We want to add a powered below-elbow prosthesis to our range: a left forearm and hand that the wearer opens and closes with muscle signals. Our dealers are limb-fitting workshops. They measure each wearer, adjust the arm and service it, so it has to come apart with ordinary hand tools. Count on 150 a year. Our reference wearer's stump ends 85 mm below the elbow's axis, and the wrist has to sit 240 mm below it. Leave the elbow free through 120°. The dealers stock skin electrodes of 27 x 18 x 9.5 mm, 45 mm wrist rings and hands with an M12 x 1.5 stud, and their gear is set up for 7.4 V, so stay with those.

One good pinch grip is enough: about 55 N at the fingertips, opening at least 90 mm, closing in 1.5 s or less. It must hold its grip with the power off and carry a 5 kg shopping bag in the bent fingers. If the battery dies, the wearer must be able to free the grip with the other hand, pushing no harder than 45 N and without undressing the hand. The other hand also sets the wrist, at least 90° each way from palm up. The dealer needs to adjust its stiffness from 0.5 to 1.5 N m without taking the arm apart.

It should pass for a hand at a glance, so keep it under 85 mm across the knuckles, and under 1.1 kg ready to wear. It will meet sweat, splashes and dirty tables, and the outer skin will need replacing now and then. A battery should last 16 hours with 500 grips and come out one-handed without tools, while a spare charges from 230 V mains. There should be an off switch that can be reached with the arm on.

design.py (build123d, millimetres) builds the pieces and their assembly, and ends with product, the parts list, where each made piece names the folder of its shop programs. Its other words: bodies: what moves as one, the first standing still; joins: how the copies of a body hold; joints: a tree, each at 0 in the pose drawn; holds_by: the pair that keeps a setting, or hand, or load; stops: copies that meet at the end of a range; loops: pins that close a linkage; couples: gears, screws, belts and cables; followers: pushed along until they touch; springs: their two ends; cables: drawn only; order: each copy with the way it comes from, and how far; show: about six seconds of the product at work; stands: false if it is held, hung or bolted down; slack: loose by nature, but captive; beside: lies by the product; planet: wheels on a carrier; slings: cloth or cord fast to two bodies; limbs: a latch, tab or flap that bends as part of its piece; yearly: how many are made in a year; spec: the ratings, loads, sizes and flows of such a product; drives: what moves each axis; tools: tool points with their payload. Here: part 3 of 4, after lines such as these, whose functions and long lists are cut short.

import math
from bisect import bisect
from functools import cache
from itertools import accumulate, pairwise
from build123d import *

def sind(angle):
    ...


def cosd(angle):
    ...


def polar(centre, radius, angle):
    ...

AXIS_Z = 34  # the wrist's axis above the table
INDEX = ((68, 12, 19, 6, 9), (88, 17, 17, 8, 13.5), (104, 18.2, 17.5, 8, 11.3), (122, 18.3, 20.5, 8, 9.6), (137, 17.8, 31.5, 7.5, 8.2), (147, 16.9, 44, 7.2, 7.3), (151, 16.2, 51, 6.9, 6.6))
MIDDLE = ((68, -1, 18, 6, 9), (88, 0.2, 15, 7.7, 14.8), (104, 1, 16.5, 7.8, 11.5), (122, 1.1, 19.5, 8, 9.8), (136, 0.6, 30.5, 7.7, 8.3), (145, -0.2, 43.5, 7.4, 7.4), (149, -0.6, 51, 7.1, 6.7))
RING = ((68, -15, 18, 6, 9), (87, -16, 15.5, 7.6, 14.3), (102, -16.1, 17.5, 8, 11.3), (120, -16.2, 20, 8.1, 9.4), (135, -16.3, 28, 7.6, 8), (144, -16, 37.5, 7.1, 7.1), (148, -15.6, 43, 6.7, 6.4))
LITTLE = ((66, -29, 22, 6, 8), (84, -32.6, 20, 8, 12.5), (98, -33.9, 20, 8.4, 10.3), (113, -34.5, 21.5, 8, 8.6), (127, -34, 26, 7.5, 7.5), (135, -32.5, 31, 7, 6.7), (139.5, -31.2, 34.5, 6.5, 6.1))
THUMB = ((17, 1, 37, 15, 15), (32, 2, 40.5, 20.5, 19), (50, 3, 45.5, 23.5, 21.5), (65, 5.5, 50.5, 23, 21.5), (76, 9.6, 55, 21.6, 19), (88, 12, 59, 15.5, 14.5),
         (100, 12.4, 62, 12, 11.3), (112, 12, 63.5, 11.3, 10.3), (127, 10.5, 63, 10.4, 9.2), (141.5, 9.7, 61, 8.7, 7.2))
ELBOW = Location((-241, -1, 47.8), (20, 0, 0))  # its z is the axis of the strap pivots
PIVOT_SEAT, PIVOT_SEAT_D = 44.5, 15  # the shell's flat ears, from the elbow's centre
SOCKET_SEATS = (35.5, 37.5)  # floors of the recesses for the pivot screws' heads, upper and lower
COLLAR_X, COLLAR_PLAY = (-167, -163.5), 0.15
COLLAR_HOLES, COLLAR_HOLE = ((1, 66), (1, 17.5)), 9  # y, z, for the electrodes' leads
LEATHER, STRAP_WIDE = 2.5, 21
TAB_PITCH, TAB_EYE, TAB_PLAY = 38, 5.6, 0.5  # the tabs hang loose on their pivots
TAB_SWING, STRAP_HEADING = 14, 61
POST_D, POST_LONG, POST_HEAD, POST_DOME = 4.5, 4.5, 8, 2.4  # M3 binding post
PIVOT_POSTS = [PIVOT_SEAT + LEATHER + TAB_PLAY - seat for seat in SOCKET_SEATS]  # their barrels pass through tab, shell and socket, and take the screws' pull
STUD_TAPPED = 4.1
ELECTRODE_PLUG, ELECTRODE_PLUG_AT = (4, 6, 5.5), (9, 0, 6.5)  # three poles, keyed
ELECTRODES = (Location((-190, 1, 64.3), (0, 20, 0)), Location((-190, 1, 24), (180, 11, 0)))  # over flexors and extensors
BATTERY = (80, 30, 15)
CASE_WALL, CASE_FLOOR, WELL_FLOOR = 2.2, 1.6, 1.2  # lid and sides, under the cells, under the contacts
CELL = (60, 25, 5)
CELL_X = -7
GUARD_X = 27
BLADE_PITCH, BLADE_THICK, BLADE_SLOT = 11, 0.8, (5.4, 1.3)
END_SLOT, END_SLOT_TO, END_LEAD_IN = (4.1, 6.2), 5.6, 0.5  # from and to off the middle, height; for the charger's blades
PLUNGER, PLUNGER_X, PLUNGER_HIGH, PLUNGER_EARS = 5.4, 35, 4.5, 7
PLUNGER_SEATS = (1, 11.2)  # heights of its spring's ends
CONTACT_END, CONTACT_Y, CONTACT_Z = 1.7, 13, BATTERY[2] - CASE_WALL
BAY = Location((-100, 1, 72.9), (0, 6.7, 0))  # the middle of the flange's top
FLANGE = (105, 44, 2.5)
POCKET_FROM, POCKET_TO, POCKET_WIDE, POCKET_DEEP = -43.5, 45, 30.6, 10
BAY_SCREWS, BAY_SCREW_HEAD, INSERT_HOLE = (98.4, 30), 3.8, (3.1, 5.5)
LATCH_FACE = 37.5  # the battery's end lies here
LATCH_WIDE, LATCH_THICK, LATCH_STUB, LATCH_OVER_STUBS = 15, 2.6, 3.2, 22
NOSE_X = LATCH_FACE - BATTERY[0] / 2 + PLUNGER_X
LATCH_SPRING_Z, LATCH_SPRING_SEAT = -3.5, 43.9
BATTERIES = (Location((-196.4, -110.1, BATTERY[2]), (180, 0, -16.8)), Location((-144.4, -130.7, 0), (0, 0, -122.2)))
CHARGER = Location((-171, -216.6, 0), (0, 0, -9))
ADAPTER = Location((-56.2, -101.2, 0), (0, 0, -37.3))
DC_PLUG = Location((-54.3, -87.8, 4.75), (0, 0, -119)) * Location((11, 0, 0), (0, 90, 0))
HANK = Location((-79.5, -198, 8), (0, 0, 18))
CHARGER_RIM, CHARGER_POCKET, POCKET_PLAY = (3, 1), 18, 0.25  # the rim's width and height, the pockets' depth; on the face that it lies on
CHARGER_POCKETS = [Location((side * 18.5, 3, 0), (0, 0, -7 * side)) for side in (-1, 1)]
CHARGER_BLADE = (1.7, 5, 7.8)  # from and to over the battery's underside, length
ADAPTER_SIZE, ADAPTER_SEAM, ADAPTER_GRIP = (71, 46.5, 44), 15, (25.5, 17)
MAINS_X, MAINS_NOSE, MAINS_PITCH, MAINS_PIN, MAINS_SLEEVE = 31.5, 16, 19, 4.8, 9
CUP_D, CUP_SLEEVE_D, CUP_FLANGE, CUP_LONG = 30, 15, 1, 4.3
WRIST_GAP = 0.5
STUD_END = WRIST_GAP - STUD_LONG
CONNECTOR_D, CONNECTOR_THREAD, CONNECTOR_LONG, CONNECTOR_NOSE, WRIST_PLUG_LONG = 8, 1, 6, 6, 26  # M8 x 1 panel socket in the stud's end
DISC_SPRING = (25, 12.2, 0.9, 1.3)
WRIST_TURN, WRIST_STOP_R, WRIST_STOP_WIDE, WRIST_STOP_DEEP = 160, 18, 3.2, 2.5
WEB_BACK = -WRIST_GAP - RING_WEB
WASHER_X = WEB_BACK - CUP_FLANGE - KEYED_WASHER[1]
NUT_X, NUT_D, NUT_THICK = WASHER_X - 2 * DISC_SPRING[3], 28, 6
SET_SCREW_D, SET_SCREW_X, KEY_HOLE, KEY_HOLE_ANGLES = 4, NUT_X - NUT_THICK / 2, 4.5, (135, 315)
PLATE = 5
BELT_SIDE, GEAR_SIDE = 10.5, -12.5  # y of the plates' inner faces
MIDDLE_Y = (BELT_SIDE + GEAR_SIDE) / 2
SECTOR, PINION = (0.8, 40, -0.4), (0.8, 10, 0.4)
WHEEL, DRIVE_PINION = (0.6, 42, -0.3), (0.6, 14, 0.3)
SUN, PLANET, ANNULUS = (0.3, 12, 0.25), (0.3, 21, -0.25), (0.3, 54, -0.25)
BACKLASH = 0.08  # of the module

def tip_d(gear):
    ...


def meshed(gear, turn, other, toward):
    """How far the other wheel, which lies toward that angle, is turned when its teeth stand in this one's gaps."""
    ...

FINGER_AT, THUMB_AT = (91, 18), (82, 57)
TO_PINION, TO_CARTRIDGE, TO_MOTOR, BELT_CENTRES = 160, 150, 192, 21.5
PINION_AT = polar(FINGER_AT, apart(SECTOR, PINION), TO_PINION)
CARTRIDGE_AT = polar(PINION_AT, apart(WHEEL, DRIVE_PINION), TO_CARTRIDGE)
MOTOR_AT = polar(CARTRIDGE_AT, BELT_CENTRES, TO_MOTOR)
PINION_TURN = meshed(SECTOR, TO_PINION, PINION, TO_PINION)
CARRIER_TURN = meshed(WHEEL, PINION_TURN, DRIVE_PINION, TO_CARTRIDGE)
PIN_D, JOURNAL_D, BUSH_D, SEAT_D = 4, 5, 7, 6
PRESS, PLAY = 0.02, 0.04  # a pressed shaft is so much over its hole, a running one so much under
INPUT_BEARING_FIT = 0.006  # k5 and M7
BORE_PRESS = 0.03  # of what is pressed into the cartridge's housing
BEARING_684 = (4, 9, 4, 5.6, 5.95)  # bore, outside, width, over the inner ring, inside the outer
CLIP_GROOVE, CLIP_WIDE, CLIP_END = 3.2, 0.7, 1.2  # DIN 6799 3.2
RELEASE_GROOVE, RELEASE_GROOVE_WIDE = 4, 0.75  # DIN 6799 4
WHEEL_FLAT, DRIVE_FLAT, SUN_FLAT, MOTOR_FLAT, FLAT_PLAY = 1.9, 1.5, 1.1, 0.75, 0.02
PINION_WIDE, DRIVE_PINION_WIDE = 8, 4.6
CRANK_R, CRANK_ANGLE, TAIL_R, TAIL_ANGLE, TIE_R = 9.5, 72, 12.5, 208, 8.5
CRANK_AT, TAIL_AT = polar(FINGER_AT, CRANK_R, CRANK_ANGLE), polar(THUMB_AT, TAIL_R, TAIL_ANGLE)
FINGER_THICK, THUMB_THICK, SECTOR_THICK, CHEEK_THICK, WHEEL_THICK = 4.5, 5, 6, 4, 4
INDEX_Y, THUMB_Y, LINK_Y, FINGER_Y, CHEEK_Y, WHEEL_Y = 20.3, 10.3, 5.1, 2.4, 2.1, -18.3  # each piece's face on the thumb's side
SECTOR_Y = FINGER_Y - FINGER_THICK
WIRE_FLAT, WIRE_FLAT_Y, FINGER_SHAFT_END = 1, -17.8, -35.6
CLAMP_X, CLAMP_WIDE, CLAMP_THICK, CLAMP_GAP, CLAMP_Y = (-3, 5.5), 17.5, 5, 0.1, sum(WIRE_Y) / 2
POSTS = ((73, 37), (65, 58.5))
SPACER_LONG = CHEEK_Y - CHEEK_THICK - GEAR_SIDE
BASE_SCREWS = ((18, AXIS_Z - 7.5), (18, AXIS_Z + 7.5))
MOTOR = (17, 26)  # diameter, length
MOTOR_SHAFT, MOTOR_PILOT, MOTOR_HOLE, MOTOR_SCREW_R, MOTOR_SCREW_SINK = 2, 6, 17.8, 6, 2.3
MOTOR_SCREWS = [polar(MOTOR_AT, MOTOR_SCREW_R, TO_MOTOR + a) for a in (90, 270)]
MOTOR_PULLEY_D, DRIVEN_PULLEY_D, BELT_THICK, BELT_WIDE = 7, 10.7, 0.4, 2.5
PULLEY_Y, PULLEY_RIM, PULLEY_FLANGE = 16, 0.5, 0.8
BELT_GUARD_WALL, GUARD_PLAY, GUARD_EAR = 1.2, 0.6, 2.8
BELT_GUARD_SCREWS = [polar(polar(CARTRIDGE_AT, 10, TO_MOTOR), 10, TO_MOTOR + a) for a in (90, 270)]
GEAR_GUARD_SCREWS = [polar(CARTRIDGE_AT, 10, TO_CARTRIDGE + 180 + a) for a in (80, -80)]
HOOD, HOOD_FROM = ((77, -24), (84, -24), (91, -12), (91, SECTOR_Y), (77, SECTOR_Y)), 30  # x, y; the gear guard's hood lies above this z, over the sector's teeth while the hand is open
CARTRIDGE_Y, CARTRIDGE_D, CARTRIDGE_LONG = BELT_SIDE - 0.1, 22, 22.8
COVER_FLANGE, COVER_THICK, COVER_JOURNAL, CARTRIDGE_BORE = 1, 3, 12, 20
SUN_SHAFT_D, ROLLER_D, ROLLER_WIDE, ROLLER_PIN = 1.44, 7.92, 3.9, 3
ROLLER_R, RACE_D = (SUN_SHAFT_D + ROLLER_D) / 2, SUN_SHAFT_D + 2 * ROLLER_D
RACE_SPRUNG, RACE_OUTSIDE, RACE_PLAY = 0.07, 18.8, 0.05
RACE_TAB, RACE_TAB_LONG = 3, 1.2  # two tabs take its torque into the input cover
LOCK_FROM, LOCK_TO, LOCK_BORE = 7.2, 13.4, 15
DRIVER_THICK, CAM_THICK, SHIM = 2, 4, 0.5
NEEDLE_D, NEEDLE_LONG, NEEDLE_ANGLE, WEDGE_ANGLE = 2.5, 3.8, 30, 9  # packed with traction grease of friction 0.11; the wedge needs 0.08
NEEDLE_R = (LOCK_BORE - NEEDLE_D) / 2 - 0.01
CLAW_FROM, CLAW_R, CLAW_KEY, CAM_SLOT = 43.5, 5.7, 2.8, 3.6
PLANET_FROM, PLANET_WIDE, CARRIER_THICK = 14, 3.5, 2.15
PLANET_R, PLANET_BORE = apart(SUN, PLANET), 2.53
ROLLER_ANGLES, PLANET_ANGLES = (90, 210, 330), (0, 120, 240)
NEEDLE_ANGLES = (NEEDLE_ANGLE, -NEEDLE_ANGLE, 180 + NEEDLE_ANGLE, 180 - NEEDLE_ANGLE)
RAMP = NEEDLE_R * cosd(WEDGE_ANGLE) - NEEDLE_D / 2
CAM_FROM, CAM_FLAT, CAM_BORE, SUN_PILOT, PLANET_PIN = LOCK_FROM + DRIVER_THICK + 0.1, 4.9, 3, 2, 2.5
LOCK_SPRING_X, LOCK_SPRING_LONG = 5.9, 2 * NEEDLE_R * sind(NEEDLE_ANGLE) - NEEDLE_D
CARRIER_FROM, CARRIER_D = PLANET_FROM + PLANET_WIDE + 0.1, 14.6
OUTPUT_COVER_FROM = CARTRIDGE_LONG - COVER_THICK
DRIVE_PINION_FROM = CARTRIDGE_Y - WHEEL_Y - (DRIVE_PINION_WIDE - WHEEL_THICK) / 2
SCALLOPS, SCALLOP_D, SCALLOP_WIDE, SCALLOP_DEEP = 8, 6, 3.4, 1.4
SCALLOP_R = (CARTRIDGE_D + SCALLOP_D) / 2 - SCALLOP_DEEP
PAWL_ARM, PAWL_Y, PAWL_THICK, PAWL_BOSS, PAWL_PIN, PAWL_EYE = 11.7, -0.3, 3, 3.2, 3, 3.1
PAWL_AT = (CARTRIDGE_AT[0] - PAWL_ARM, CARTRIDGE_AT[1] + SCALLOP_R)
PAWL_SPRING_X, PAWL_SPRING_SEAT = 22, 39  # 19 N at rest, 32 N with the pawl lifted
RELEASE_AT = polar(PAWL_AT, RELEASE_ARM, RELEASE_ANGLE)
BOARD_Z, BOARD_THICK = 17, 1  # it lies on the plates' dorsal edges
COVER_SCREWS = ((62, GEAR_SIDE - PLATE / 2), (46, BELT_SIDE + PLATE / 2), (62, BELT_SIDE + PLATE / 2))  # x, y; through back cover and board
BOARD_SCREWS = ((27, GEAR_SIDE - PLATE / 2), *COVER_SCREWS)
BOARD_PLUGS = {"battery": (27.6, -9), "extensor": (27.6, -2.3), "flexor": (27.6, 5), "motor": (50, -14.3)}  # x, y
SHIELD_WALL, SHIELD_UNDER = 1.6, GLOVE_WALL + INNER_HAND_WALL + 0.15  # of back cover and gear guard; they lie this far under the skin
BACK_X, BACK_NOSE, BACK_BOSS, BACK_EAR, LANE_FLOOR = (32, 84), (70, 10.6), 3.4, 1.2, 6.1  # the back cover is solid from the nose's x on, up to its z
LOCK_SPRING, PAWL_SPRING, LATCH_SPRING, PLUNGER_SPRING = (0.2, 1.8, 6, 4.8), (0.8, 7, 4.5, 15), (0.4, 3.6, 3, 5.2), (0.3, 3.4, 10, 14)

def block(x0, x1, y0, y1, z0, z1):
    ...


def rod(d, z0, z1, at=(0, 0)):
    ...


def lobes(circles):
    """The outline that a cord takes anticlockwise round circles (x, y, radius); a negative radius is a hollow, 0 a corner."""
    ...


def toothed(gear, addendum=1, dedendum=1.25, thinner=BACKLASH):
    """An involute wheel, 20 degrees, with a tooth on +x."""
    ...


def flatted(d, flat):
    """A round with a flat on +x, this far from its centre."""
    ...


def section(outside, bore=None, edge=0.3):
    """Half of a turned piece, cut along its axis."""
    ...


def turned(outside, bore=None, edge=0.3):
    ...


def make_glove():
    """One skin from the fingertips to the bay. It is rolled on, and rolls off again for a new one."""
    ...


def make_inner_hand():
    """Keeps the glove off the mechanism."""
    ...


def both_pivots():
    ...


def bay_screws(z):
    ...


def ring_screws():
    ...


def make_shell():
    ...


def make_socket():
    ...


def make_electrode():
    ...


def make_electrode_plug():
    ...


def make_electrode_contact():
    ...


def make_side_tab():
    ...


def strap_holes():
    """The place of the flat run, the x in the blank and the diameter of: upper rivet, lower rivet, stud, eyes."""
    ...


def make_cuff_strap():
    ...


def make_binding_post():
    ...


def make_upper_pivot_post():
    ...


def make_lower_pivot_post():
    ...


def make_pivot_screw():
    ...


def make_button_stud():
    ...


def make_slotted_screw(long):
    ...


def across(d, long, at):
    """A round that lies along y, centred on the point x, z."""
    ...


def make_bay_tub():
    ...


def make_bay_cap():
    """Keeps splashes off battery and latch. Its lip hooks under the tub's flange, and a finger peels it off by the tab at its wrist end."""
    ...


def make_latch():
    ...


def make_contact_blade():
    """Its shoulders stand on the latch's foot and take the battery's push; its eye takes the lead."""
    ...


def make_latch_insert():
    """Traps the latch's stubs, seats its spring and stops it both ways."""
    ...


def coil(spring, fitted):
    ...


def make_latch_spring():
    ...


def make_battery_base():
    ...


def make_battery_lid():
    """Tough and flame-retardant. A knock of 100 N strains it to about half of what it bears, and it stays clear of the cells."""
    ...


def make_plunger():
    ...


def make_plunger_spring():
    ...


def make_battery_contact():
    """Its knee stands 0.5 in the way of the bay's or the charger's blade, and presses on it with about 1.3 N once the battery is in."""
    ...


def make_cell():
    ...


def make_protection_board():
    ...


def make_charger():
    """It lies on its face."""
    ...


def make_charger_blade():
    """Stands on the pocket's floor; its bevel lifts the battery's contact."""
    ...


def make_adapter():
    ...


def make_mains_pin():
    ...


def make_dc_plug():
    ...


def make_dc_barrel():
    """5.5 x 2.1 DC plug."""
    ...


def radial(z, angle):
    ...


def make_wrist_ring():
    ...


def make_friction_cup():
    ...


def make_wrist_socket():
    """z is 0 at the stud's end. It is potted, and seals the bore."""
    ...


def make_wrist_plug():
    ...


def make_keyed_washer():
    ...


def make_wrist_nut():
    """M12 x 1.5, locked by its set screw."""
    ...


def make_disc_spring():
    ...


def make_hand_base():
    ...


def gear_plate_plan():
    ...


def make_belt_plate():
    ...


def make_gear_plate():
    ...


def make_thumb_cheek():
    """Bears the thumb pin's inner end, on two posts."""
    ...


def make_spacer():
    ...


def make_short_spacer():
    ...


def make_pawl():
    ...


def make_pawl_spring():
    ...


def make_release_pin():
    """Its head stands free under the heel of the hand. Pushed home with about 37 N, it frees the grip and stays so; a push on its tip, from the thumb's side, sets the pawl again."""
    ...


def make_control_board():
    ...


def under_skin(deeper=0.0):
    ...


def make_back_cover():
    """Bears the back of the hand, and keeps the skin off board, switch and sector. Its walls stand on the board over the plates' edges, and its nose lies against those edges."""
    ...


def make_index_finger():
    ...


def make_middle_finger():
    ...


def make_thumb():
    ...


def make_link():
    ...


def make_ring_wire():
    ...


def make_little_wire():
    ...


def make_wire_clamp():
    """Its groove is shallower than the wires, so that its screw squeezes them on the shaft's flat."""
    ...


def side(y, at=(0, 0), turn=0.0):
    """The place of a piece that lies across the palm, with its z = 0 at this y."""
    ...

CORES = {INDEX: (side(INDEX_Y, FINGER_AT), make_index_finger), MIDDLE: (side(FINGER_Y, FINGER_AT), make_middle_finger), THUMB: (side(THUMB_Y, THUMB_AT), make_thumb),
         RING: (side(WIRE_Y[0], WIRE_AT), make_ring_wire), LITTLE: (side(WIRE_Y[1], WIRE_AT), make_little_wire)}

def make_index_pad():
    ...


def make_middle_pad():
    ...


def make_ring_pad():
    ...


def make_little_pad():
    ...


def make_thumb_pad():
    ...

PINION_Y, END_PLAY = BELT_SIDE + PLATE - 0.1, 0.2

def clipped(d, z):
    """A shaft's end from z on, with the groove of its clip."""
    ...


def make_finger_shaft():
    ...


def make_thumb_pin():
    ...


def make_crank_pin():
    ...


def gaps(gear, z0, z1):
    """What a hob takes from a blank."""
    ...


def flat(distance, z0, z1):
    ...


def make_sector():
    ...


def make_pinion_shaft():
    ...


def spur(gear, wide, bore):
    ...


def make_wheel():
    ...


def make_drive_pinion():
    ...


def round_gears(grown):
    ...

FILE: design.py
def make_gear_guard():
    """Keeps the soft skin off wheel and drive pinion. Its hood rests on the gear plate's edge, and reaches over the sector."""
    face = GEAR_SIDE - PLATE
    deep = CARRIER[-1][1] - CARTRIDGE_Y + face + GUARD_PLAY
    with BuildPart() as hood:
        with BuildSketch(Plane.XY.offset(HOOD_FROM)):
            Polygon(*HOOD, align=None)
        extrude(amount=20)
        add(under_skin(), mode=Mode.INTERSECT)
        extrude(side(face) * gear_plate_plan(), -30, dir=(0, -1, 0), mode=Mode.SUBTRACT)
        add(across(tip_d(SECTOR) + 2 * GUARD_PLAY, 60, FINGER_AT), mode=Mode.SUBTRACT)
    with BuildPart() as guard:
        extrude(round_gears(GUARD_PLAY + SHIELD_WALL), deep + SHIELD_WALL)
        chamfer(guard.faces().sort_by(Axis.Y)[0].edges(), 1.2)
        extrude(side(face) * lobes([(*at, GUARD_EAR) for at in GEAR_GUARD_SCREWS]), SHIELD_WALL, dir=(0, -1, 0))
        add(hood.part)
        extrude(round_gears(GUARD_PLAY), deep, mode=Mode.SUBTRACT)
        add([side(face) * rod(2.4, 0, SHIELD_WALL, at) for at in GEAR_GUARD_SCREWS], mode=Mode.SUBTRACT)
    return guard.part


# ---------------------------------------------------------------- the cartridge: friction stage, back-drive lock and toothed stage, z from its belt end
HOUSING = (COVER_FLANGE, (CARTRIDGE_D, CARTRIDGE_LONG - COVER_FLANGE)), (COVER_FLANGE, (CARTRIDGE_BORE, LOCK_FROM), (LOCK_BORE, LOCK_TO), (CARTRIDGE_BORE, CARTRIDGE_LONG - COVER_FLANGE))
INPUT_BEARING_TO = BEARING_684[2] - PLATE
INPUT_COVER = ((-PLATE, (COVER_JOURNAL - PLAY, 0), (CARTRIDGE_D, COVER_FLANGE), (CARTRIDGE_BORE + BORE_PRESS, COVER_THICK)),
               (-PLATE, (BEARING_684[1] - INPUT_BEARING_FIT, INPUT_BEARING_TO), (7, COVER_THICK)))
OUTPUT_COVER = ((OUTPUT_COVER_FROM, (CARTRIDGE_BORE + BORE_PRESS, CARTRIDGE_LONG - COVER_FLANGE), (CARTRIDGE_D, CARTRIDGE_LONG), (COVER_JOURNAL - PLAY, CARTRIDGE_LONG + PLATE)),
                (OUTPUT_COVER_FROM, (JOURNAL_D, CARTRIDGE_LONG + PLATE)))
PULLEY_WIDE = BELT_WIDE + 2 * PULLEY_RIM + 0.2
SUN_SHAFT = (CARTRIDGE_Y - PULLEY_Y - PULLEY_WIDE, (PIN_D - PLAY, -PLATE), (BEARING_684[0] + INPUT_BEARING_FIT, INPUT_BEARING_TO), (5.2, COVER_THICK - 0.4), (SUN_SHAFT_D, LOCK_FROM - 0.2))
RACE_FROM, RACE_TO = COVER_THICK + RACE_PLAY, LOCK_FROM - RACE_PLAY
FRICTION_RING = [(RACE_FROM - RACE_TAB_LONG, (d, RACE_TO)) for d in (RACE_OUTSIDE, RACE_D - RACE_SPRUNG)]
ROLLER = (0, (ROLLER_D, ROLLER_WIDE)), (0, (ROLLER_PIN, ROLLER_WIDE))
CAM_TO = CAM_FROM + CAM_THICK
SUN_GEAR = (LOCK_FROM + 0.2, (SUN_PILOT - PLAY, CAM_FROM), (CAM_BORE - PLAY, CAM_TO), (tip_d(SUN), PLANET_FROM + PLANET_WIDE))
CARRIER = (CARRIER_FROM, (CARRIER_D, CARRIER_FROM + CARRIER_THICK), (JOURNAL_D - PLAY, DRIVE_PINION_FROM), *clipped(PIN_D - PLAY, DRIVE_PINION_FROM + DRIVE_PINION_WIDE))
RING_GEAR_FROM = LOCK_TO + SHIM
RING_GEAR = (RING_GEAR_FROM, (CARTRIDGE_BORE + BORE_PRESS, OUTPUT_COVER_FROM))
ROLLER_FROM, ROLLER_POST = COVER_THICK + 0.2, ROLLER_PIN - 0.06


SCALLOP_FROM = CARTRIDGE_Y - PAWL_Y - SCALLOP_WIDE / 2
SCALLOP_ANGLES = [90 + 360 * k / SCALLOPS for k in range(SCALLOPS)]


def make_cartridge_housing():
    """Only the lock's race and the scallops are case-hardened; the thin ends stay tough."""
    with BuildPart() as housing:
        revolve(section(*HOUSING), Axis.Z)
        with BuildSketch(Plane.XY.offset(SCALLOP_FROM)):
            with Locations([polar((0, 0), SCALLOP_R, angle) for angle in SCALLOP_ANGLES]):
                Circle(SCALLOP_D / 2)
        extrude(amount=SCALLOP_WIDE, mode=Mode.SUBTRACT)
    return housing.part


TAB_SLOT_R, TAB_SLOT_DEEP = 8.5, RACE_TAB_LONG + 0.2


def tab_slot(way):
    return (Pos(way * (TAB_SLOT_R + 1.5), 0) * SlotCenterToCenter(3, RACE_TAB + 0.2)).face()


def make_input_cover():
    slots = [tab_slot(way).moved(Pos(0, 0, COVER_THICK)) for way in (-1, 1)]
    with BuildPart() as cover:
        revolve(section(*INPUT_COVER), Axis.Z)
        extrude(slots, TAB_SLOT_DEEP, dir=(0, 0, -1), mode=Mode.SUBTRACT)
    return cover.part


def make_output_cover():
    return turned(*OUTPUT_COVER)


def make_sun_shaft():
    with BuildPart() as shaft:
        revolve(section(SUN_SHAFT), Axis.Z)
        add(flat(DRIVE_FLAT - FLAT_PLAY, SUN_SHAFT[0], -PLATE), mode=Mode.SUBTRACT)
    return shaft.part


def make_friction_ring():
    with BuildPart() as ring:
        revolve(section(*FRICTION_RING, 0.1), Axis.Z)
        add([block(-10, 10, *sorted((way * RACE_TAB / 2, way * 10)), 0, RACE_FROM) for way in (-1, 1)], mode=Mode.SUBTRACT)
    return ring.part


def make_roller():
    return turned(*ROLLER)


def claw_plan(beyond=0.0):
    """Two claws, whose ends push the needles out of their wedges before the keys take the cam along."""
    rim, key = LOCK_BORE / 2 - PLAY, CLAW_KEY / 2
    half = [(key - 0.6, 3.8, 0.6), (key + 0.8, 4.8, -0.8), (*polar((0, 0), CLAW_R, CLAW_FROM), 0), (*polar((0, 0), 2 * rim, CLAW_FROM), 0)]
    with BuildSketch() as plan:
        with PolarLocations(0, 2):
            add(lobes(half + [(-x, y, r) for x, y, r in half[::-1]]))
        Circle(rim + beyond, mode=Mode.INTERSECT)
    return plan.sketch


def make_lock_driver():
    """The rollers' carrier on one face, the lock's claws on the other."""
    with BuildPart() as driver:
        add(rod(LOCK_BORE - 2 * PLAY, LOCK_FROM, LOCK_FROM + DRIVER_THICK).cut(rod(SUN_PILOT, 0, LOCK_TO)))
        add([rod(ROLLER_POST, ROLLER_FROM, LOCK_FROM, polar((0, 0), ROLLER_R, a)) for a in ROLLER_ANGLES])
        extrude(claw_plan().moved(Pos(0, 0, LOCK_FROM + DRIVER_THICK)), CAM_TO - LOCK_FROM - DRIVER_THICK, dir=(0, 0, 1))
    return driver.part


RAMP_ANGLES = [a - WEDGE_ANGLE * math.copysign(1, sind(2 * a)) for a in NEEDLE_ANGLES]


def cam_plan(stock=0.0, slots=True):
    """Four ramps; a needle wedges between each and the housing when the fingers push back."""
    slope, ramp, slot = NEEDLE_ANGLE - WEDGE_ANGLE, RAMP + stock, CAM_SLOT / 2
    quarter = [(CAM_FLAT, (ramp - CAM_FLAT * cosd(slope)) / sind(slope), 0), (*polar(polar((0, 0), ramp, slope), 2.1, slope + 90), 0), (slot + 0.5, 4.3, 0.5), (slot - 0.8, 3.7, -0.8)][:3 + slots]
    half = quarter + [(-x, y, r) for x, y, r in quarter[::-1]]
    return lobes(half + [(-x, -y, r) for x, y, r in half])


def make_lock_cam():
    with BuildPart() as cam:
        extrude(cam_plan(), CAM_THICK, dir=(0, 0, 1))
        extrude(flatted(CAM_BORE, SUN_FLAT), CAM_THICK, dir=(0, 0, 1), mode=Mode.SUBTRACT)
    return cam.part


def make_needle():
    return turned((0, (NEEDLE_D, NEEDLE_LONG)), edge=0.1)


def make_lock_spring():
    return coil(LOCK_SPRING, LOCK_SPRING_LONG)


def make_shim():
    return turned((0, (CARTRIDGE_BORE - 0.2, SHIM)), (0, (5, SHIM)), edge=0)

def make_sun_gear():
    with BuildPart() as sun:
        revolve(section(SUN_GEAR, edge=0.1), Axis.Z)
        add([gaps(SUN, CAM_TO, CARRIER_FROM), flat(SUN_FLAT - FLAT_PLAY, 0, CAM_TO)], mode=Mode.SUBTRACT)
    return sun.part


def make_planet():
    return spur(PLANET, PLANET_WIDE, Face(Wire.make_circle(PLANET_BORE / 2)))


def annulus_plan():
    return toothed(ANNULUS, 1.25, 0.8, -BACKLASH)


def make_ring_gear():
    with BuildPart() as ring:
        revolve(section(RING_GEAR), Axis.Z)
        extrude(annulus_plan(), CARTRIDGE_LONG, dir=(0, 0, 1), mode=Mode.SUBTRACT)
    return ring.part


def make_output_carrier():
    with BuildPart() as carrier:
        revolve(section(CARRIER), Axis.Z)
        add([flat(DRIVE_FLAT - FLAT_PLAY, DRIVE_PINION_FROM, 60), *(rod(PLANET_PIN - PRESS, 0, OUTPUT_COVER_FROM, polar((0, 0), PLANET_R, a)) for a in PLANET_ANGLES)], mode=Mode.SUBTRACT)
    return carrier.part


# ---------------------------------------------------------------- motor and belt
def pulley_steps(d, hub):
    """A flanged pulley, whose hub lies toward the plate."""
    return 0, (d + 2 * PULLEY_FLANGE, PULLEY_RIM), (d, PULLEY_WIDE - PULLEY_RIM), (d + 2 * PULLEY_FLANGE, PULLEY_WIDE), (hub, PULLEY_WIDE + PULLEY_Y - CARTRIDGE_Y - PLATE)


# Steps, bore and flat
MOTOR_PULLEY, DRIVEN_PULLEY = (pulley_steps(MOTOR_PULLEY_D, 4.4), MOTOR_SHAFT + PLAY, MOTOR_FLAT + FLAT_PLAY), (pulley_steps(DRIVEN_PULLEY_D, 5.4), PIN_D, DRIVE_FLAT)


def pulley(steps, bore, flat_at):
    """It slides on its shaft's flat by hand and is bonded with retaining compound, so that no bearing is pressed through."""
    with BuildPart() as wheel:
        revolve(section(steps, edge=0.1), Axis.Z)
        extrude(flatted(bore, flat_at), steps[-1][1], dir=(0, 0, 1), mode=Mode.SUBTRACT)
    return wheel.part


def make_motor_pulley():
    return pulley(*MOTOR_PULLEY)


def make_driven_pulley():
    return pulley(*DRIVEN_PULLEY)


def make_belt():
    outside, inside = (lobes([(0, 0, DRIVEN_PULLEY_D / 2 + t), (BELT_CENTRES, 0, MOTOR_PULLEY_D / 2 + t)]) for t in (BELT_THICK, 0))
    with BuildPart() as belt:
        extrude(outside, BELT_WIDE, dir=(0, 0, 1))
        extrude(inside, BELT_WIDE, dir=(0, 0, 1), mode=Mode.SUBTRACT)
    return belt.part


def round_pulleys(grown):
    return lobes([(*at, d / 2 + PULLEY_FLANGE + grown) for at, d in ((CARTRIDGE_AT, DRIVEN_PULLEY_D), (MOTOR_AT, MOTOR_PULLEY_D))])


def make_belt_guard():
    """Keeps the soft skin off belt and pulleys. z is 0 on the belt plate."""
    deep = PULLEY_Y + PULLEY_WIDE + GUARD_PLAY - BELT_SIDE - PLATE
    with BuildPart() as guard:
        extrude(round_pulleys(GUARD_PLAY + BELT_GUARD_WALL), deep + BELT_GUARD_WALL, dir=(0, 0, -1))
        fillet(guard.edges().group_by(Axis.Z)[0], 1.5)
        extrude(lobes([(*at, GUARD_EAR) for at in BELT_GUARD_SCREWS]), BELT_GUARD_WALL, dir=(0, 0, -1))
        extrude(round_pulleys(GUARD_PLAY), deep, dir=(0, 0, -1), mode=Mode.SUBTRACT)
        add([rod(2.2, -BELT_GUARD_WALL, 0, at) for at in BELT_GUARD_SCREWS], mode=Mode.SUBTRACT)
    return guard.part


def make_motor():
    with BuildPart() as motor:
        revolve(section((-1.5, (MOTOR_PILOT - PLAY, 0), (MOTOR[0], MOTOR[1])), (-1.5, (MOTOR_SHAFT + 0.04, 4), (13.2, MOTOR[1] - 4), (MOTOR_SHAFT + 0.04, MOTOR[1]))), Axis.Z)
        add(rod(4, MOTOR[1] - 1, MOTOR[1]))
        add([rod(2, 0, 3, (0, y)) for y in (-MOTOR_SCREW_R, MOTOR_SCREW_R)], mode=Mode.SUBTRACT)
        add([block(x - 0.8, x + 0.8, -0.2, 0.2, MOTOR[1], MOTOR[1] + 2.5) for x in (-5, 5)])  # solder tags
    return motor.part


def make_capacitor():
    """Lies on the motor's end, with its legs soldered to the tags."""
    with BuildPart() as capacitor:
        add([block(-2.5, 2.5, -1.25, 1.25, 0, 2), block(-4.2, 4.2, -0.25, 0.25, 0.8, 1.3)])
    return capacitor.part


def make_motor_rotor():
    tip = BELT_SIDE - PULLEY_Y - PULLEY_WIDE
    with BuildPart() as rotor:
        revolve(section((tip, (MOTOR_SHAFT, 4.2), (12.6, MOTOR[1] - 4.2), (MOTOR_SHAFT, MOTOR[1] - 1.5))), Axis.Z)
        add(flat(MOTOR_FLAT, tip, tip + MOTOR_PULLEY[0][-1][1]), mode=Mode.SUBTRACT)
    return rotor.part


# ---------------------------------------------------------------- standard parts
def hex_socket(across_flats, top, deep):
    return Solid.extrude(Face(Wire.make_polygon([(*polar((0, 0), across_flats / math.sqrt(3), 60 * k), top) for k in range(6)])), (0, 0, -deep))


def cross_recess(top, deep):
    return [block(-x, x, -y, y, top - deep, top) for x, y in ((1, 0.25), (0.25, 1))]


def countersunk(d, long, head, recess):
    with BuildPart() as screw:
        with BuildSketch(Plane.XZ):
            Polygon((0, 0), (0, -long), (d / 2, -long), (d / 2, (d - head) / 2), (head / 2, 0), align=None)
        revolve(axis=Axis.Z)
        add(recess, mode=Mode.SUBTRACT)
    return screw.part


def make_countersunk_screw(long):
    """ISO 10642 M3."""
    return countersunk(3, long, 6.72, hex_socket(2, 0, 1.2))


def make_bay_screw():
    """ISO 7046 M2 x 6."""
    return countersunk(2, 6, BAY_SCREW_HEAD, cross_recess(0, 0.8))


def make_cap_screw(d, long):
    """ISO 4762."""
    head, key = {2: (3.8, 1.5), 2.5: (4.5, 2)}[d]
    with BuildPart() as screw:
        revolve(section((-long, (d, 0), (head, d)), edge=0), Axis.Z)
        add(hex_socket(key, d, 0.6 * d), mode=Mode.SUBTRACT)
    return screw.part


def make_pan_screw(long):
    """ISO 7045 M2."""
    with BuildPart() as screw:
        revolve(section((-long, (2, 0), (4, 1.6)), edge=0), Axis.Z)
        fillet(screw.edges().group_by(Axis.Z)[-1], 0.9)
        add(cross_recess(1.6, 1), mode=Mode.SUBTRACT)
    return screw.part


def make_thread_insert():
    return turned((-4, (3, 0)), (-4, (2, 0)), edge=0)


def make_set_screw():
    with BuildPart() as screw:
        revolve(section((-8, (2.5, -7), (SET_SCREW_D, 0)), edge=0), Axis.Z)
        add(hex_socket(2, 0, 2.5), mode=Mode.SUBTRACT)
    return screw.part


def make_dowel(d, long):
    """ISO 2338, or hardened as ISO 8734."""
    return turned((0, (d, long)), edge=0.1 * d)


def make_bush():
    return turned((0, (BUSH_D, PLATE)), (0, (JOURNAL_D, PLATE)))


def make_inner_ring(bearing):
    return turned((0, (bearing[3], bearing[2])), (0, (bearing[0], bearing[2])), edge=0.1)


def make_outer_ring(bearing):
    return turned((0, (bearing[1], bearing[2])), (0, (bearing[4], bearing[2])), edge=0.1)


def make_clip(groove, outside, thick):
    """DIN 6799."""
    with BuildPart() as clip:
        with BuildSketch():
            Circle(outside / 2)
            Circle(groove / 2, mode=Mode.SUBTRACT)
            Polygon((0, 0), (5, -3.6), (5, 3.6), align=None, mode=Mode.SUBTRACT)
            Rectangle(5, 0.84 * groove, align=(Align.MIN, Align.CENTER), mode=Mode.SUBTRACT)
        extrude(amount=thick)
    return clip.part


# ---------------------------------------------------------------- where the pieces sit
def along_arm(x, flip=False):
    return Location((x, 0, AXIS_Z), (0, 90, 0)) * Rot(180 * flip, 0, 0)


def in_cartridge(z=0.0, turn=0.0, radius=0.0, angle=0.0):
    return side(CARTRIDGE_Y - z, polar(CARTRIDGE_AT, radius, angle), turn)


def inward(y, at):
    """The place of a screw that goes in from the thumb's side at this y."""
    return side(y, at) * Rot(180, 0, 0)


def point(place, *at):
    return [round(v, 3) for v in (place * Pos(*at)).position]


def heading(place, *way):
    return [round(b - a, 4) for a, b in zip(place.position, (place * Pos(*way)).position)]


def tab_place(z):
    return ELBOW * Pos(0, 0, z) * Rot(0, 0, -TAB_SWING)


UPPER_TAB, LOWER_TAB = tab_place(PIVOT_SEAT), tab_place(-PIVOT_SEAT - LEATHER)
STRAP = UPPER_TAB * Location((-TAB_PITCH, 0, -LEATHER), (0, 0, TAB_SWING + STRAP_HEADING))
STUD = STRAP * strap_holes()[2][0] * Pos(strap_holes()[2][1], 0, LEATHER)
RIVETS = (UPPER_TAB * Pos(-TAB_PITCH, 0, LEATHER), LOWER_TAB * Location((-TAB_PITCH, 0, 0), (180, 0, 0)))
PIVOTS = [place * Pos(0, 0, PIVOT_SEAT + LEATHER + TAB_PLAY) for place in both_pivots()]
PLANETS = [CARRIER_TURN + a for a in PLANET_ANGLES]
RING_GEAR_TURN = PLANETS[0] + (meshed(SUN, 0, PLANET, PLANETS[0]) - PLANETS[0]) * PLANET[1] / ANNULUS[1]
LINK_TURN = math.degrees(math.atan2(TAIL_AT[1] - CRANK_AT[1], TAIL_AT[0] - CRANK_AT[0]))
OUTER_Y = BELT_SIDE + PLATE, GEAR_SIDE - PLATE
GUARD_SCREWS = [inward(OUTER_Y[0] + BELT_GUARD_WALL, at) for at in BELT_GUARD_SCREWS] + [side(OUTER_Y[1] - SHIELD_WALL, at) for at in GEAR_GUARD_SCREWS]
BOARD = Location((0, 0, BOARD_Z), (180, 0, 0))
BLADES = [BAY * Location((NOSE_X, y * BLADE_PITCH / 2 + BLADE_THICK / 2, -POCKET_DEEP), (90, 0, 0)) for y in (-1, 1)]
CHARGER_BLADES = [CHARGER * pocket * Location((way * sum(END_SLOT) / 2, (CHARGER_BLADE[0] + CHARGER_BLADE[1] - BATTERY[2]) / 2, CHARGER_POCKET), (0, 0, 90 - 90 * way)) for pocket in CHARGER_POCKETS for way in (-1, 1)]
SET_SCREW = along_arm(0) * radial(SET_SCREW_X, KEY_HOLE_ANGLES[0]) * Pos(0, 0, NUT_D / 2)
CLAMP = Pos(FINGER_AT[0], CLAMP_Y, FINGER_AT[1] + WIRE_FLAT + CLAMP_GAP)
CONTACTS = [Pos(PLUNGER_X, 0, CONTACT_Z) * Rot(0, 0, turn) * Location((-CONTACT_Y, 0, 0), (180, 0, 0)) for turn in (90, -90)]

if __name__ == "__main__":
    electrode, electrode_contact, tab, post, post_screw = make_electrode(), make_electrode_contact(), make_side_tab(), make_binding_post(), make_slotted_screw(4)
    bay_screw, ring_screw, m3x10, m3x20 = make_bay_screw(), make_countersunk_screw(8), make_countersunk_screw(10), make_countersunk_screw(20)
    thread_insert, motor_screw, pan_screw, cover_screw, pivot_screw = make_thread_insert(), make_cap_screw(2, 5), make_pan_screw(5), make_pan_screw(6), make_pivot_screw()
    blade, charger_blade, electrode_plug, cup, disc_spring = make_contact_blade(), make_charger_blade(), make_electrode_plug(), make_friction_cup(), make_disc_spring()
    bush, clip, spacer = make_bush(), make_clip(CLIP_GROOVE, 7, 0.6), make_spacer()
    roller, needle, lock_spring, planet, planet_pin = make_roller(), make_needle(), make_lock_spring(), make_planet(), make_dowel(PLANET_PIN, 5)
    battery_base, battery_lid, cell, guard = make_battery_base(), make_battery_lid(), make_cell(), make_protection_board()
    contact, plunger, plunger_spring, mains_pin = make_battery_contact(), make_plunger(), make_plunger_spring(), make_mains_pin()
    assembly = Compound(children=[
        Location() * make_shell(),  # Shell-1
        Location() * make_socket(),  # Socket-1
        *[place * electrode for place in ELECTRODES],  # Electrode
        *[place * Pos(x, 0, 0) * electrode_contact for place in ELECTRODES for x in (-8.5, 0, 8.5)],  # Electrode contact
        *[place * Pos(*ELECTRODE_PLUG_AT) * electrode_plug for place in ELECTRODES],  # Electrode plug
        *[place * tab for place in (UPPER_TAB, LOWER_TAB)],  # Side tab
        STRAP * make_cuff_strap(),  # Cuff strap-1
        *[place * post for place in RIVETS],  # Binding post
        *[place * Location((0, 0, -2 * LEATHER), (180, 0, 0)) * post_screw for place in RIVETS],  # Binding screw
        STUD * make_button_stud(),  # Button stud-1
        STUD * Location((0, 0, -LEATHER), (180, 0, 0)) * make_slotted_screw(6),  # Stud screw-1
        PIVOTS[0] * make_upper_pivot_post(),  # Upper pivot post-1
        PIVOTS[1] * make_lower_pivot_post(),  # Lower pivot post-1
        *[place * Location((0, 0, seat), (180, 0, 0)) * pivot_screw for place, seat in zip(both_pivots(), SOCKET_SEATS)],  # Pivot screw
        BAY * make_bay_tub(),  # Bay tub-1
        *[BAY * Pos(*at) * thread_insert for at in bay_screws(-FLANGE[2])],  # Thread insert
        *[BAY * Pos(*at) * bay_screw for at in bay_screws(0)],  # Bay screw
        BAY * make_latch(),  # Latch-1
        *[place * blade for place in BLADES],  # Contact blade
        BAY * make_latch_insert(),  # Latch insert-1
        BAY * make_bay_cap(),  # Bay cap-1
        BAY * Location((LATCH_FACE + LATCH_THICK, 0, LATCH_SPRING_Z), (0, 90, 0)) * make_latch_spring(),  # Latch spring-1
        along_arm(0) * make_wrist_ring(),  # Wrist ring-1
        *[place * ring_screw for place in ring_screws()],  # Ring screw
        *[place * cup for place in (along_arm(WRIST_GAP, True), along_arm(WEB_BACK - CUP_FLANGE))],  # Friction cup
        along_arm(WASHER_X) * make_keyed_washer(),  # Keyed washer-1
        *[along_arm(NUT_X + DISC_SPRING[3], flip) * disc_spring for flip in (False, True)],  # Disc spring
        along_arm(NUT_X - NUT_THICK) * make_wrist_nut(),  # Wrist nut-1
        SET_SCREW * make_set_screw(),  # Set screw-1
        along_arm(0) * make_hand_base(),  # Hand base-1
        along_arm(STUD_END) * make_wrist_socket(),  # Wrist socket-1
        along_arm(STUD_END) * make_wrist_plug(),  # Wrist plug-1
        along_arm(0.3 - WRIST_STOP_DEEP) * Pos(WRIST_STOP_R, 0, 0) * make_dowel(3, 10),  # Wrist stop pin-1
        side(OUTER_Y[0]) * make_belt_plate(),  # Belt plate-1
        side(GEAR_SIDE) * make_gear_plate(),  # Gear plate-1
        side(CHEEK_Y) * make_thumb_cheek(),  # Thumb cheek-1
        *[inward(OUTER_Y[0], at) * m3x10 for at in BASE_SCREWS + POSTS],  # Belt plate screw
        *[side(OUTER_Y[1], at) * m3x10 for at in BASE_SCREWS],  # Gear plate screw
        side(OUTER_Y[1], POSTS[0]) * m3x20,  # Post screw-1
        *[side(GEAR_SIDE + SPACER_LONG, at) * spacer for at in (POSTS[0], PAWL_AT)],  # Spacer
        side(BELT_SIDE, PAWL_AT) * make_short_spacer(),  # Short spacer-1
        side(MIDDLE_Y + 15, PAWL_AT) * make_dowel(PAWL_PIN, 30),  # Pawl pin-1
        side(PAWL_Y + PAWL_THICK / 2, PAWL_AT) * make_pawl(),  # Pawl-1
        Location((PAWL_SPRING_X, PAWL_Y, PAWL_SPRING_SEAT)) * make_pawl_spring(),  # Pawl spring-1
        side(0, RELEASE_AT) * make_release_pin(),  # Release pin-1
        side(GEAR_SIDE + 0.7, RELEASE_AT, -90) * make_clip(RELEASE_GROOVE, 9, 0.7),  # Release clip-1
        *[side(y, at) * bush for y, at in ((OUTER_Y[0], FINGER_AT), (GEAR_SIDE, FINGER_AT), (THUMB_Y, THUMB_AT), (OUTER_Y[0], PINION_AT), (GEAR_SIDE, PINION_AT))],  # Bush
        side(INDEX_Y, FINGER_AT, 90) * make_finger_shaft(),  # Finger shaft-1
        CORES[INDEX][0] * make_index_finger(),  # Index finger-1
        CORES[MIDDLE][0] * make_middle_finger(),  # Middle finger-1
        CORES[RING][0] * make_ring_wire(),  # Ring wire-1
        CORES[LITTLE][0] * make_little_wire(),  # Little wire-1
        CLAMP * make_wire_clamp(),  # Wire clamp-1
        CLAMP * Pos(0, 0, CLAMP_THICK) * make_cap_screw(2.5, 8),  # Clamp screw-1
        CORES[THUMB][0] * make_thumb(),  # Thumb-1
        side(INDEX_Y, polar(FINGER_AT, TIE_R, 0)) * make_dowel(PIN_D, 22),  # Tie pin-1
        side(LINK_Y + 0.2, CRANK_AT) * make_crank_pin(),  # Crank pin-1
        side(LINK_Y, CRANK_AT, LINK_TURN) * make_link(),  # Link-1
        side(THUMB_Y, TAIL_AT) * make_dowel(PIN_D, 8),  # Tail pin-1
        side(OUTER_Y[0], THUMB_AT) * make_thumb_pin(),  # Thumb pin-1
        side(SECTOR_Y, FINGER_AT, TO_PINION) * make_sector(),  # Sector-1
        side(PINION_Y, PINION_AT, PINION_TURN) * make_pinion_shaft(),  # Pinion shaft-1
        side(WHEEL_Y, PINION_AT, PINION_TURN) * make_wheel(),  # Wheel-1
        side(WHEEL_Y - WHEEL_THICK - 0.1, PINION_AT, PINION_TURN) * clip,  # Clip-1
        in_cartridge(DRIVE_PINION_FROM, CARRIER_TURN) * make_drive_pinion(),  # Drive pinion-1
        in_cartridge(DRIVE_PINION_FROM + DRIVE_PINION_WIDE + 0.1, CARRIER_TURN) * clip,  # Clip-2
        in_cartridge() * make_cartridge_housing(),  # Cartridge housing-1
        in_cartridge() * make_input_cover(),  # Input cover-1
        in_cartridge() * make_output_cover(),  # Output cover-1
        in_cartridge(-PLATE) * make_inner_ring(BEARING_684),  # Input bearing inner-1
        in_cartridge(-PLATE) * make_outer_ring(BEARING_684),  # Input bearing outer-1
        in_cartridge() * make_sun_shaft(),  # Sun shaft-1
        in_cartridge() * make_friction_ring(),  # Friction ring-1
        *[in_cartridge(ROLLER_FROM, 0, ROLLER_R, a) * roller for a in ROLLER_ANGLES],  # Roller
        in_cartridge() * make_lock_driver(),  # Lock driver-1
        in_cartridge(CAM_FROM) * make_lock_cam(),  # Lock cam-1
        *[in_cartridge(CAM_FROM + 0.1, 0, NEEDLE_R, a) * needle for a in NEEDLE_ANGLES],  # Needle
        *[in_cartridge(CAM_FROM + CAM_THICK / 2, a) * Location((LOCK_SPRING_X, LOCK_SPRING_LONG / 2, 0), (90, 0, 0)) * lock_spring for a in (0, 180)],  # Lock spring
        in_cartridge(LOCK_TO) * make_shim(),  # Shim-1
        in_cartridge() * make_sun_gear(),  # Sun gear-1
        *[in_cartridge(PLANET_FROM, meshed(SUN, 0, PLANET, a), PLANET_R, a) * planet for a in PLANETS],  # Planet
        *[in_cartridge(CARRIER_FROM + CARRIER_THICK - 5.15, 0, PLANET_R, a) * planet_pin for a in PLANETS],  # Planet pin
        in_cartridge(0, RING_GEAR_TURN) * make_ring_gear(),  # Ring gear-1
        in_cartridge(0, CARRIER_TURN) * make_output_carrier(),  # Output carrier-1
        side(PULLEY_Y + PULLEY_WIDE, CARTRIDGE_AT) * make_driven_pulley(),  # Driven pulley-1
        side(PULLEY_Y + PULLEY_WIDE, MOTOR_AT) * make_motor_pulley(),  # Motor pulley-1
        side(PULLEY_Y + (PULLEY_WIDE + BELT_WIDE) / 2, CARTRIDGE_AT, TO_MOTOR) * make_belt(),  # Belt-1
        side(BELT_SIDE, MOTOR_AT, TO_MOTOR) * make_motor(),  # Motor-1
        side(BELT_SIDE, MOTOR_AT) * make_motor_rotor(),  # Motor rotor-1
        side(BELT_SIDE, MOTOR_AT, TO_MOTOR) * Pos(0, 0, MOTOR[1]) * make_capacitor(),  # Capacitor-1
        *[inward(OUTER_Y[0] - MOTOR_SCREW_SINK, at) * motor_screw for at in MOTOR_SCREWS],  # Motor screw
        side(OUTER_Y[0]) * make_belt_guard(),  # Belt guard-1
        Location() * make_gear_guard(),  # Gear guard-1
        *[place * pan_screw for place in GUARD_SCREWS],  # Guard screw
        BOARD * make_control_board(),  # Control board-1
        BOARD * Pos(BOARD_SCREWS[0][0], -BOARD_SCREWS[0][1], BOARD_THICK) * pan_screw,  # Board screw-1
        Location() * make_back_cover(),  # Back cover-1
        *[BOARD * Pos(x, -y, BOARD_THICK + BACK_EAR) * cover_screw for x, y in COVER_SCREWS],  # Cover screw
        Location() * make_index_pad(),  # Index pad-1
        Location() * make_middle_pad(),  # Middle pad-1
        Location() * make_ring_pad(),  # Ring pad-1
        Location() * make_little_pad(),  # Little pad-1
        Location() * make_thumb_pad(),  # Thumb pad-1
        Location() * make_inner_hand(),  # Inner hand-1
        Location() * make_glove(),  # Glove-1
        *[pack * battery_base for pack in BATTERIES],  # Battery base
        *[pack * battery_lid for pack in BATTERIES],  # Battery lid
        *[pack * Pos(CELL_X, 0, CASE_FLOOR + k * CELL[2]) * cell for pack in BATTERIES for k in (0, 1)],  # Cell
        *[pack * Pos(GUARD_X, 0, CASE_FLOOR) * guard for pack in BATTERIES],  # Protection board
        *[pack * place * contact for pack in BATTERIES for place in CONTACTS],  # Battery contact
        *[pack * Pos(PLUNGER_X, 0, 0) * plunger for pack in BATTERIES],  # Plunger
        *[pack * Pos(PLUNGER_X, 0, PLUNGER_SEATS[0]) * plunger_spring for pack in BATTERIES],  # Plunger spring
        CHARGER * make_charger(),  # Charger-1
        *[place * charger_blade for place in CHARGER_BLADES],  # Charger blade
        ADAPTER * make_adapter(),  # Adapter-1
        *[ADAPTER * Location((MAINS_X, -MAINS_NOSE - MAINS_SLEEVE, (ADAPTER_SIZE[2] + k * MAINS_PITCH) / 2), (90, 0, 0)) * mains_pin for k in (-1, 1)],  # Mains pin
        DC_PLUG * make_dc_plug(),  # DC plug-1
        DC_PLUG * make_dc_barrel(),  # DC barrel-1
    ])


# ---------------------------------------------------------------- the product
def made(material, finish, *names, **more):
    return {name: {"folder": name.lower().replace(" ", "_"), "material": material, "finish": finish, **more} for name in names}


def bought(what, material, finish, grams, **more):
    return {"bought": what, "material": material, "finish": finish, "grams": grams, **more}


def thread(d, pitch, start, end, male=False):
    return {"male": male, "d": d, "pitch": pitch, "from": list(start), "to": list(end)}


def copies(name, *numbers):
    return [f"{name}-{k}" for k in numbers]


def ones(*names):
    return [f"{name}-1" for name in names]


def joined(how, host, *guests):
    return [[guest, host, how] for guest in guests]


def pivot(name, on, at, y=0, moves=None, way=1, **more):
    return {"name": name, "type": "hinge", "on": on, "moves": moves or name, "at": [at[0], y, at[1]], "axis": [0, way, 0], **more}


def put(names, way=None, travel=30, **more):
    return {"put": [names] if isinstance(names, str) else names, **({"from": list(way), "travel": travel} if way else {}), **more}


def group(name, *steps):
    return {"group": name, "steps": list(steps)}


def lead(d, finish, *legs):
    """A cable through legs (body, points)."""
    spots = [(body, Vector(*at)) for body, points in legs for at in points]
    ways = [(spots[min(k + 1, len(spots) - 1)][1] - at).normalized() + (at - spots[max(k - 1, 0)][1]).normalized() if 0 < k < len(spots) - 1
            else spots[k + (k == 0)][1] - spots[k - (k > 0)][1] for k, (_, at) in enumerate(spots)]
    return {"d": d, "finish": finish, "through": [[body, [round(v, 2) for v in at], [round(v, 3) for v in way.normalized()]] for (body, at), way in zip(spots, ways)]}


def through_wrist(y, z, lane, plug, pin=0.0):
    """A lead's way in the hand: from the wrist socket through the stud's bore at y, z from the axis, down its lane in the tongue's slot, and round the board's edge to its plug."""
    x, to = BOARD_PLUGS[plug][0], BOARD_PLUGS[plug][1] + pin
    return "hand", [(STUD_END + CONNECTOR_LONG, y, AXIS_Z + z), (-5, y, AXIS_Z + z), (8, y, AXIS_Z + z), (16.5 + z, (y + lane) / 2, AXIS_Z - 6 + z), (16.5 + z / 2, lane, 21), (19.5, (lane + to) / 2, 16), (x - 2.4, to, PLUG_Z)]


def to_wrist_plug(y, z):
    return "hand", [(STUD_END - WRIST_PLUG_LONG - back, y, AXIS_Z + z) for back in (8, 0)]


def slack_loop(y):
    """A battery lead runs back under the bay and returns, so that it takes the wrist's twist and lets the plug draw out of the shell."""
    return "forearm", [(x, 1 + spread * y, z) for x, spread, z in ((-86, 3, 47), (-104, 2, 46), (-111, 2, 39), (-104, 2, 32), (-70, 2, 33))]

def electrode_loop(k):
    """An electrode's lead lies in an S, 270 long, so that it is plugged in while the socket is out of the shell."""
    way, place, top = 1 - 2 * k, ELECTRODES[k], ELECTRODE_PLUG_AT[2] + ELECTRODE_PLUG[2] - 1
    loop = ((-148, 10, 17), (-128, 20, 12), (-98, 19, 9), (-86, 17, 2), (-98, 19, -5), (-132, 25, -3), (-146, 23, -10), (-132, 16, -16), (-98, 12, -15), (-76, 6, -6))
    return "forearm", [point(place, ELECTRODE_PLUG_AT[0] + ELECTRODE_PLUG[0] / 2, 0, top), point(place, 18, 0, top + 0.5), (COLLAR_X[1] - 2, *COLLAR_HOLES[k]), *((x, 1 + way * y, 37 + way * z) for x, y, z in loop)]


def hank():
    """The adapter's cord, folded in four laps and wound round itself."""
    half = [(32, 3.2), (52, 3), (72, 3.4), (92, 6.8), (104, 6)]
    laps = [(x, r * cosd(lean), r * sind(lean)) for k, lean in enumerate((20, 155, 110, 65)) for x, r in
            (*half, (110 - k, 0), *((x, -r) for x, r in half[::-1]), (15, -6.8), (6 + k, -5.5), (1 + k, 0), (6 + k, 5.5), (15, 6.8))]
    turns = [(38 + 0.42 * k, 6.6 * cosd(60 * k), 6.6 * sind(60 * k)) for k in range(67)]
    return [point(HANK, *at) for at in (*laps, (28, 6, 1), *turns, (72, 7.5, 4), (86, 10, 5), (100, 8, 8))]


PLUG_Z = BOARD_Z - BOARD_THICK - 0.9
SKIN, PALE, BLACK = "#d39a7c rubber", "#d8d8cc plastic", "#1b1c24 plastic"
THUMB_SIDE, LITTLE_SIDE, PALM_SIDE, BACK_SIDE, TIP_SIDE, ELBOW_SIDE = (0, 1, 0), (0, -1, 0), (0, 0, 1), (0, 0, -1), (1, 0, 0), (-1, 0, 0)
MOTOR_NAME = "coreless DC motor 17 x 26, 7.2 V 3 W, 10000 rpm, 4.3 ohm, ball bearings, flatted 2 mm shaft"
ELECTRODE_NAME = "active myoelectric electrode 27 x 18 x 9.5, 4.8 to 8.4 V, with plug-in lead"
CONNECTOR_NAME = "keyed 8-pole connector M8, 30 V 1.5 A: panel socket with wires, and cable plug"
CHARGER_NAME = "two-pocket charger for 7.4 V lithium packs, 12 V in, 2 x 0.25 A"
ADAPTER_NAME = "plug-in mains adapter 230 V to 12 V 0.5 A, class II, with cord and 5.5 x 2.1 plug"
RATIO = (DRIVEN_PULLEY_D + BELT_THICK) / (MOTOR_PULLEY_D + BELT_THICK) * (1 + RACE_D / SUN_SHAFT_D) * (1 + ANNULUS[1] / SUN[1]) * WHEEL[1] / DRIVE_PINION[1] * SECTOR[1] / PINION[1]
PINCH = 55
PACKS = [{"base": f"Battery base-{k + 1}", "lid": f"Battery lid-{k + 1}", "guard": f"Protection board-{k + 1}", "plunger": f"Plunger-{k + 1}", "spring": f"Plunger spring-{k + 1}",
          "cells": copies("Cell", 2 * k + 1, 2 * k + 2), "contacts": copies("Battery contact", 2 * k + 1, 2 * k + 2), "body": f"plunger {k + 1}", "place": place} for k, place in enumerate(BATTERIES)]
# The stretches of glove and inner hand that go with the thumb: piece, then x, y and z from and to. They step up to pass over the fingertips
THUMB_SKINS = {"thumb skin 1": ("Inner hand-1", (80, 106), (-25, 35), (46, 80)), "thumb skin 2": ("Glove-1", (76, 120), (-25, 35), (49, 80)),
               "thumb skin 3": ("Glove-1", (120, 144), (0, 23), (53, 80)), "thumb skin 4": ("Glove-1", (144, 149.5), (1, 18.5), (57.6, 80))}
CHARGER_PARTS = ["Charger-1", *copies("Charger blade", 1, 2, 3, 4)]
ADAPTER_PARTS = ["Adapter-1", "Mains pin-1", "Mains pin-2"]

product = {
    "name": "Microprocessor forearm prosthesis with batteries and charger",
    "yearly": 150,
    "pieces": {
        **made("PETG", "#7d563c plastic", "Shell"),
        **made("PETG", "#d9c3a8 plastic", "Socket"),
        **made("leather", "#7a4630 leather", "Side tab", "Cuff strap"),
        **made("resin", "white plastic", "Bay tub", "Latch insert"),
        **made("resin", "#a9afbb plastic", "Latch", "Belt guard"),
        **made("PETG", "#a9afbb plastic", "Back cover", "Gear guard"),
        **made("ABS V0", PALE, "Battery base", "Battery lid"),
        **made("resin", PALE, "Plunger"),
        **made("phosphor bronze", "gold", "Contact blade"),
        **made("phosphor bronze", "gold", "Battery contact", flexible=True),
        **made("spring steel", "steel", "Latch spring", "Pawl spring", "Lock spring", "Plunger spring"),
        **made("aluminium 6061-T6", "aluminium", "Wrist ring", "Input cover", "Motor pulley", "Driven pulley", "Spacer", "Short spacer", "Wire clamp", "Hand base", "Belt plate", "Gear plate", "Thumb cheek", "Index finger", "Middle finger", "Thumb"),
        **made("acetal (POM)", "white plastic", "Friction cup"),
        **made("stainless steel 304", "stainless steel", "Keyed washer"),
        **made("brass C360", "brass", "Wrist nut"),
        **made("stainless spring steel 301", "stainless steel", "Ring wire", "Little wire", "Shim"),
        **made("alloy steel 42CrMo4", "steel", "Finger shaft", "Thumb pin", "Crank pin", "Sector", "Pinion shaft", "Wheel", "Drive pinion", "Sun gear", "Ring gear", "Output carrier", "Pawl", "Release pin"),
        **made("case-hardening steel 16MnCr5", "steel", "Cartridge housing"),
        **made("bearing steel 100Cr6", "steel", "Sun shaft", "Friction ring", "Roller", "Lock cam"),
        **made("phosphor bronze", "bronze", "Lock driver", "Output cover", "Planet", "Link"),
        **made("FR4", "green", "Control board"),
        **made("silicone", "#e2b79c rubber", "Inner hand"),
        **made("silicone", "#7d563c rubber", "Bay cap"),
        **made("silicone", SKIN, "Glove", "Index pad", "Middle pad", "Ring pad", "Little pad", "Thumb pad"),
        "Electrode": bought(ELECTRODE_NAME, "ABS", "#d9c3a8 plastic", 4.2),
        "Electrode contact": bought(ELECTRODE_NAME, "titanium grade 2", "steel", 0.1),
        "Electrode plug": bought(ELECTRODE_NAME, "PA6", "grey plastic", 0.15),
        **{name: bought(f"domed binding post M3, 4.5 x {long:g}", "brass C360", "nickel", grams, threads=[thread(3, 0.5, (0, 0, -long), (0, 0, 0.8))])
           for name, long, grams in (("Binding post", POST_LONG, 0.9), ("Upper pivot post", PIVOT_POSTS[0], 1.4), ("Lower pivot post", PIVOT_POSTS[1], 1.3))},
        "Pivot screw": bought("flat-head binding screw M3 x 6, head 9 x 0.9, stainless", "stainless steel 316", "stainless steel", 0.75, threads=[thread(3, 0.5, (0, 0, 0), (0, 0, -6), True)]),
        "Button stud": bought("screw-back button stud M3, slotted head 6", "brass C360", "nickel", 0.6, threads=[thread(3, 0.5, (0, 0, 0), (0, 0, STUD_TAPPED))]),
        "Binding screw": bought("slotted binding screw M3 x 4", "brass C360", "nickel", 0.7, threads=[thread(3, 0.5, (0, 0, 0), (0, 0, -4), True)]),
        "Stud screw": bought("slotted binding screw M3 x 6", "brass C360", "nickel", 0.8, threads=[thread(3, 0.5, (0, 0, 0), (0, 0, -6), True)]),
        # All screws but the wrist nut's are set with a weak thread locker.
        "Ring screw": {"bought": "ISO10642 M3x8"},
        **{name: {"bought": "ISO10642 M3x10"} for name in ("Belt plate screw", "Gear plate screw")},
        "Clamp screw": {"bought": "ISO4762 M2.5x8"},
        "Post screw": {"bought": "ISO10642 M3x20"},
        "Bay screw": bought("cross-recessed countersunk screw ISO 7046 M2 x 6, stainless", "stainless steel 304", "stainless steel", 0.15, threads=[thread(2, 0.4, (0, 0, -1), (0, 0, -6), True)]),
        "Thread insert": bought("bond-in threaded bush M2, 3 x 4", "brass C360", "brass", 0.13, threads=[thread(2, 0.4, (0, 0, 0), (0, 0, -4))]),
        "Motor screw": {"bought": "ISO4762 M2x5"},
        **{name: {"bought": "ISO7045 M2x5"} for name in ("Board screw", "Guard screw")},
        "Cover screw": {"bought": "ISO7045 M2x6"},
        "Set screw": bought("set screw M4 x 8 with brass tip", "stainless steel 304", "stainless steel", 0.5, threads=[thread(SET_SCREW_D, 0.7, (0, 0, 0), (0, 0, -7), True)]),
        "Disc spring": bought("disc spring 25 x 12.2 x 0.9, 1.6 high when free, 560 N as fitted", "spring steel", "blackened steel", 2.64),
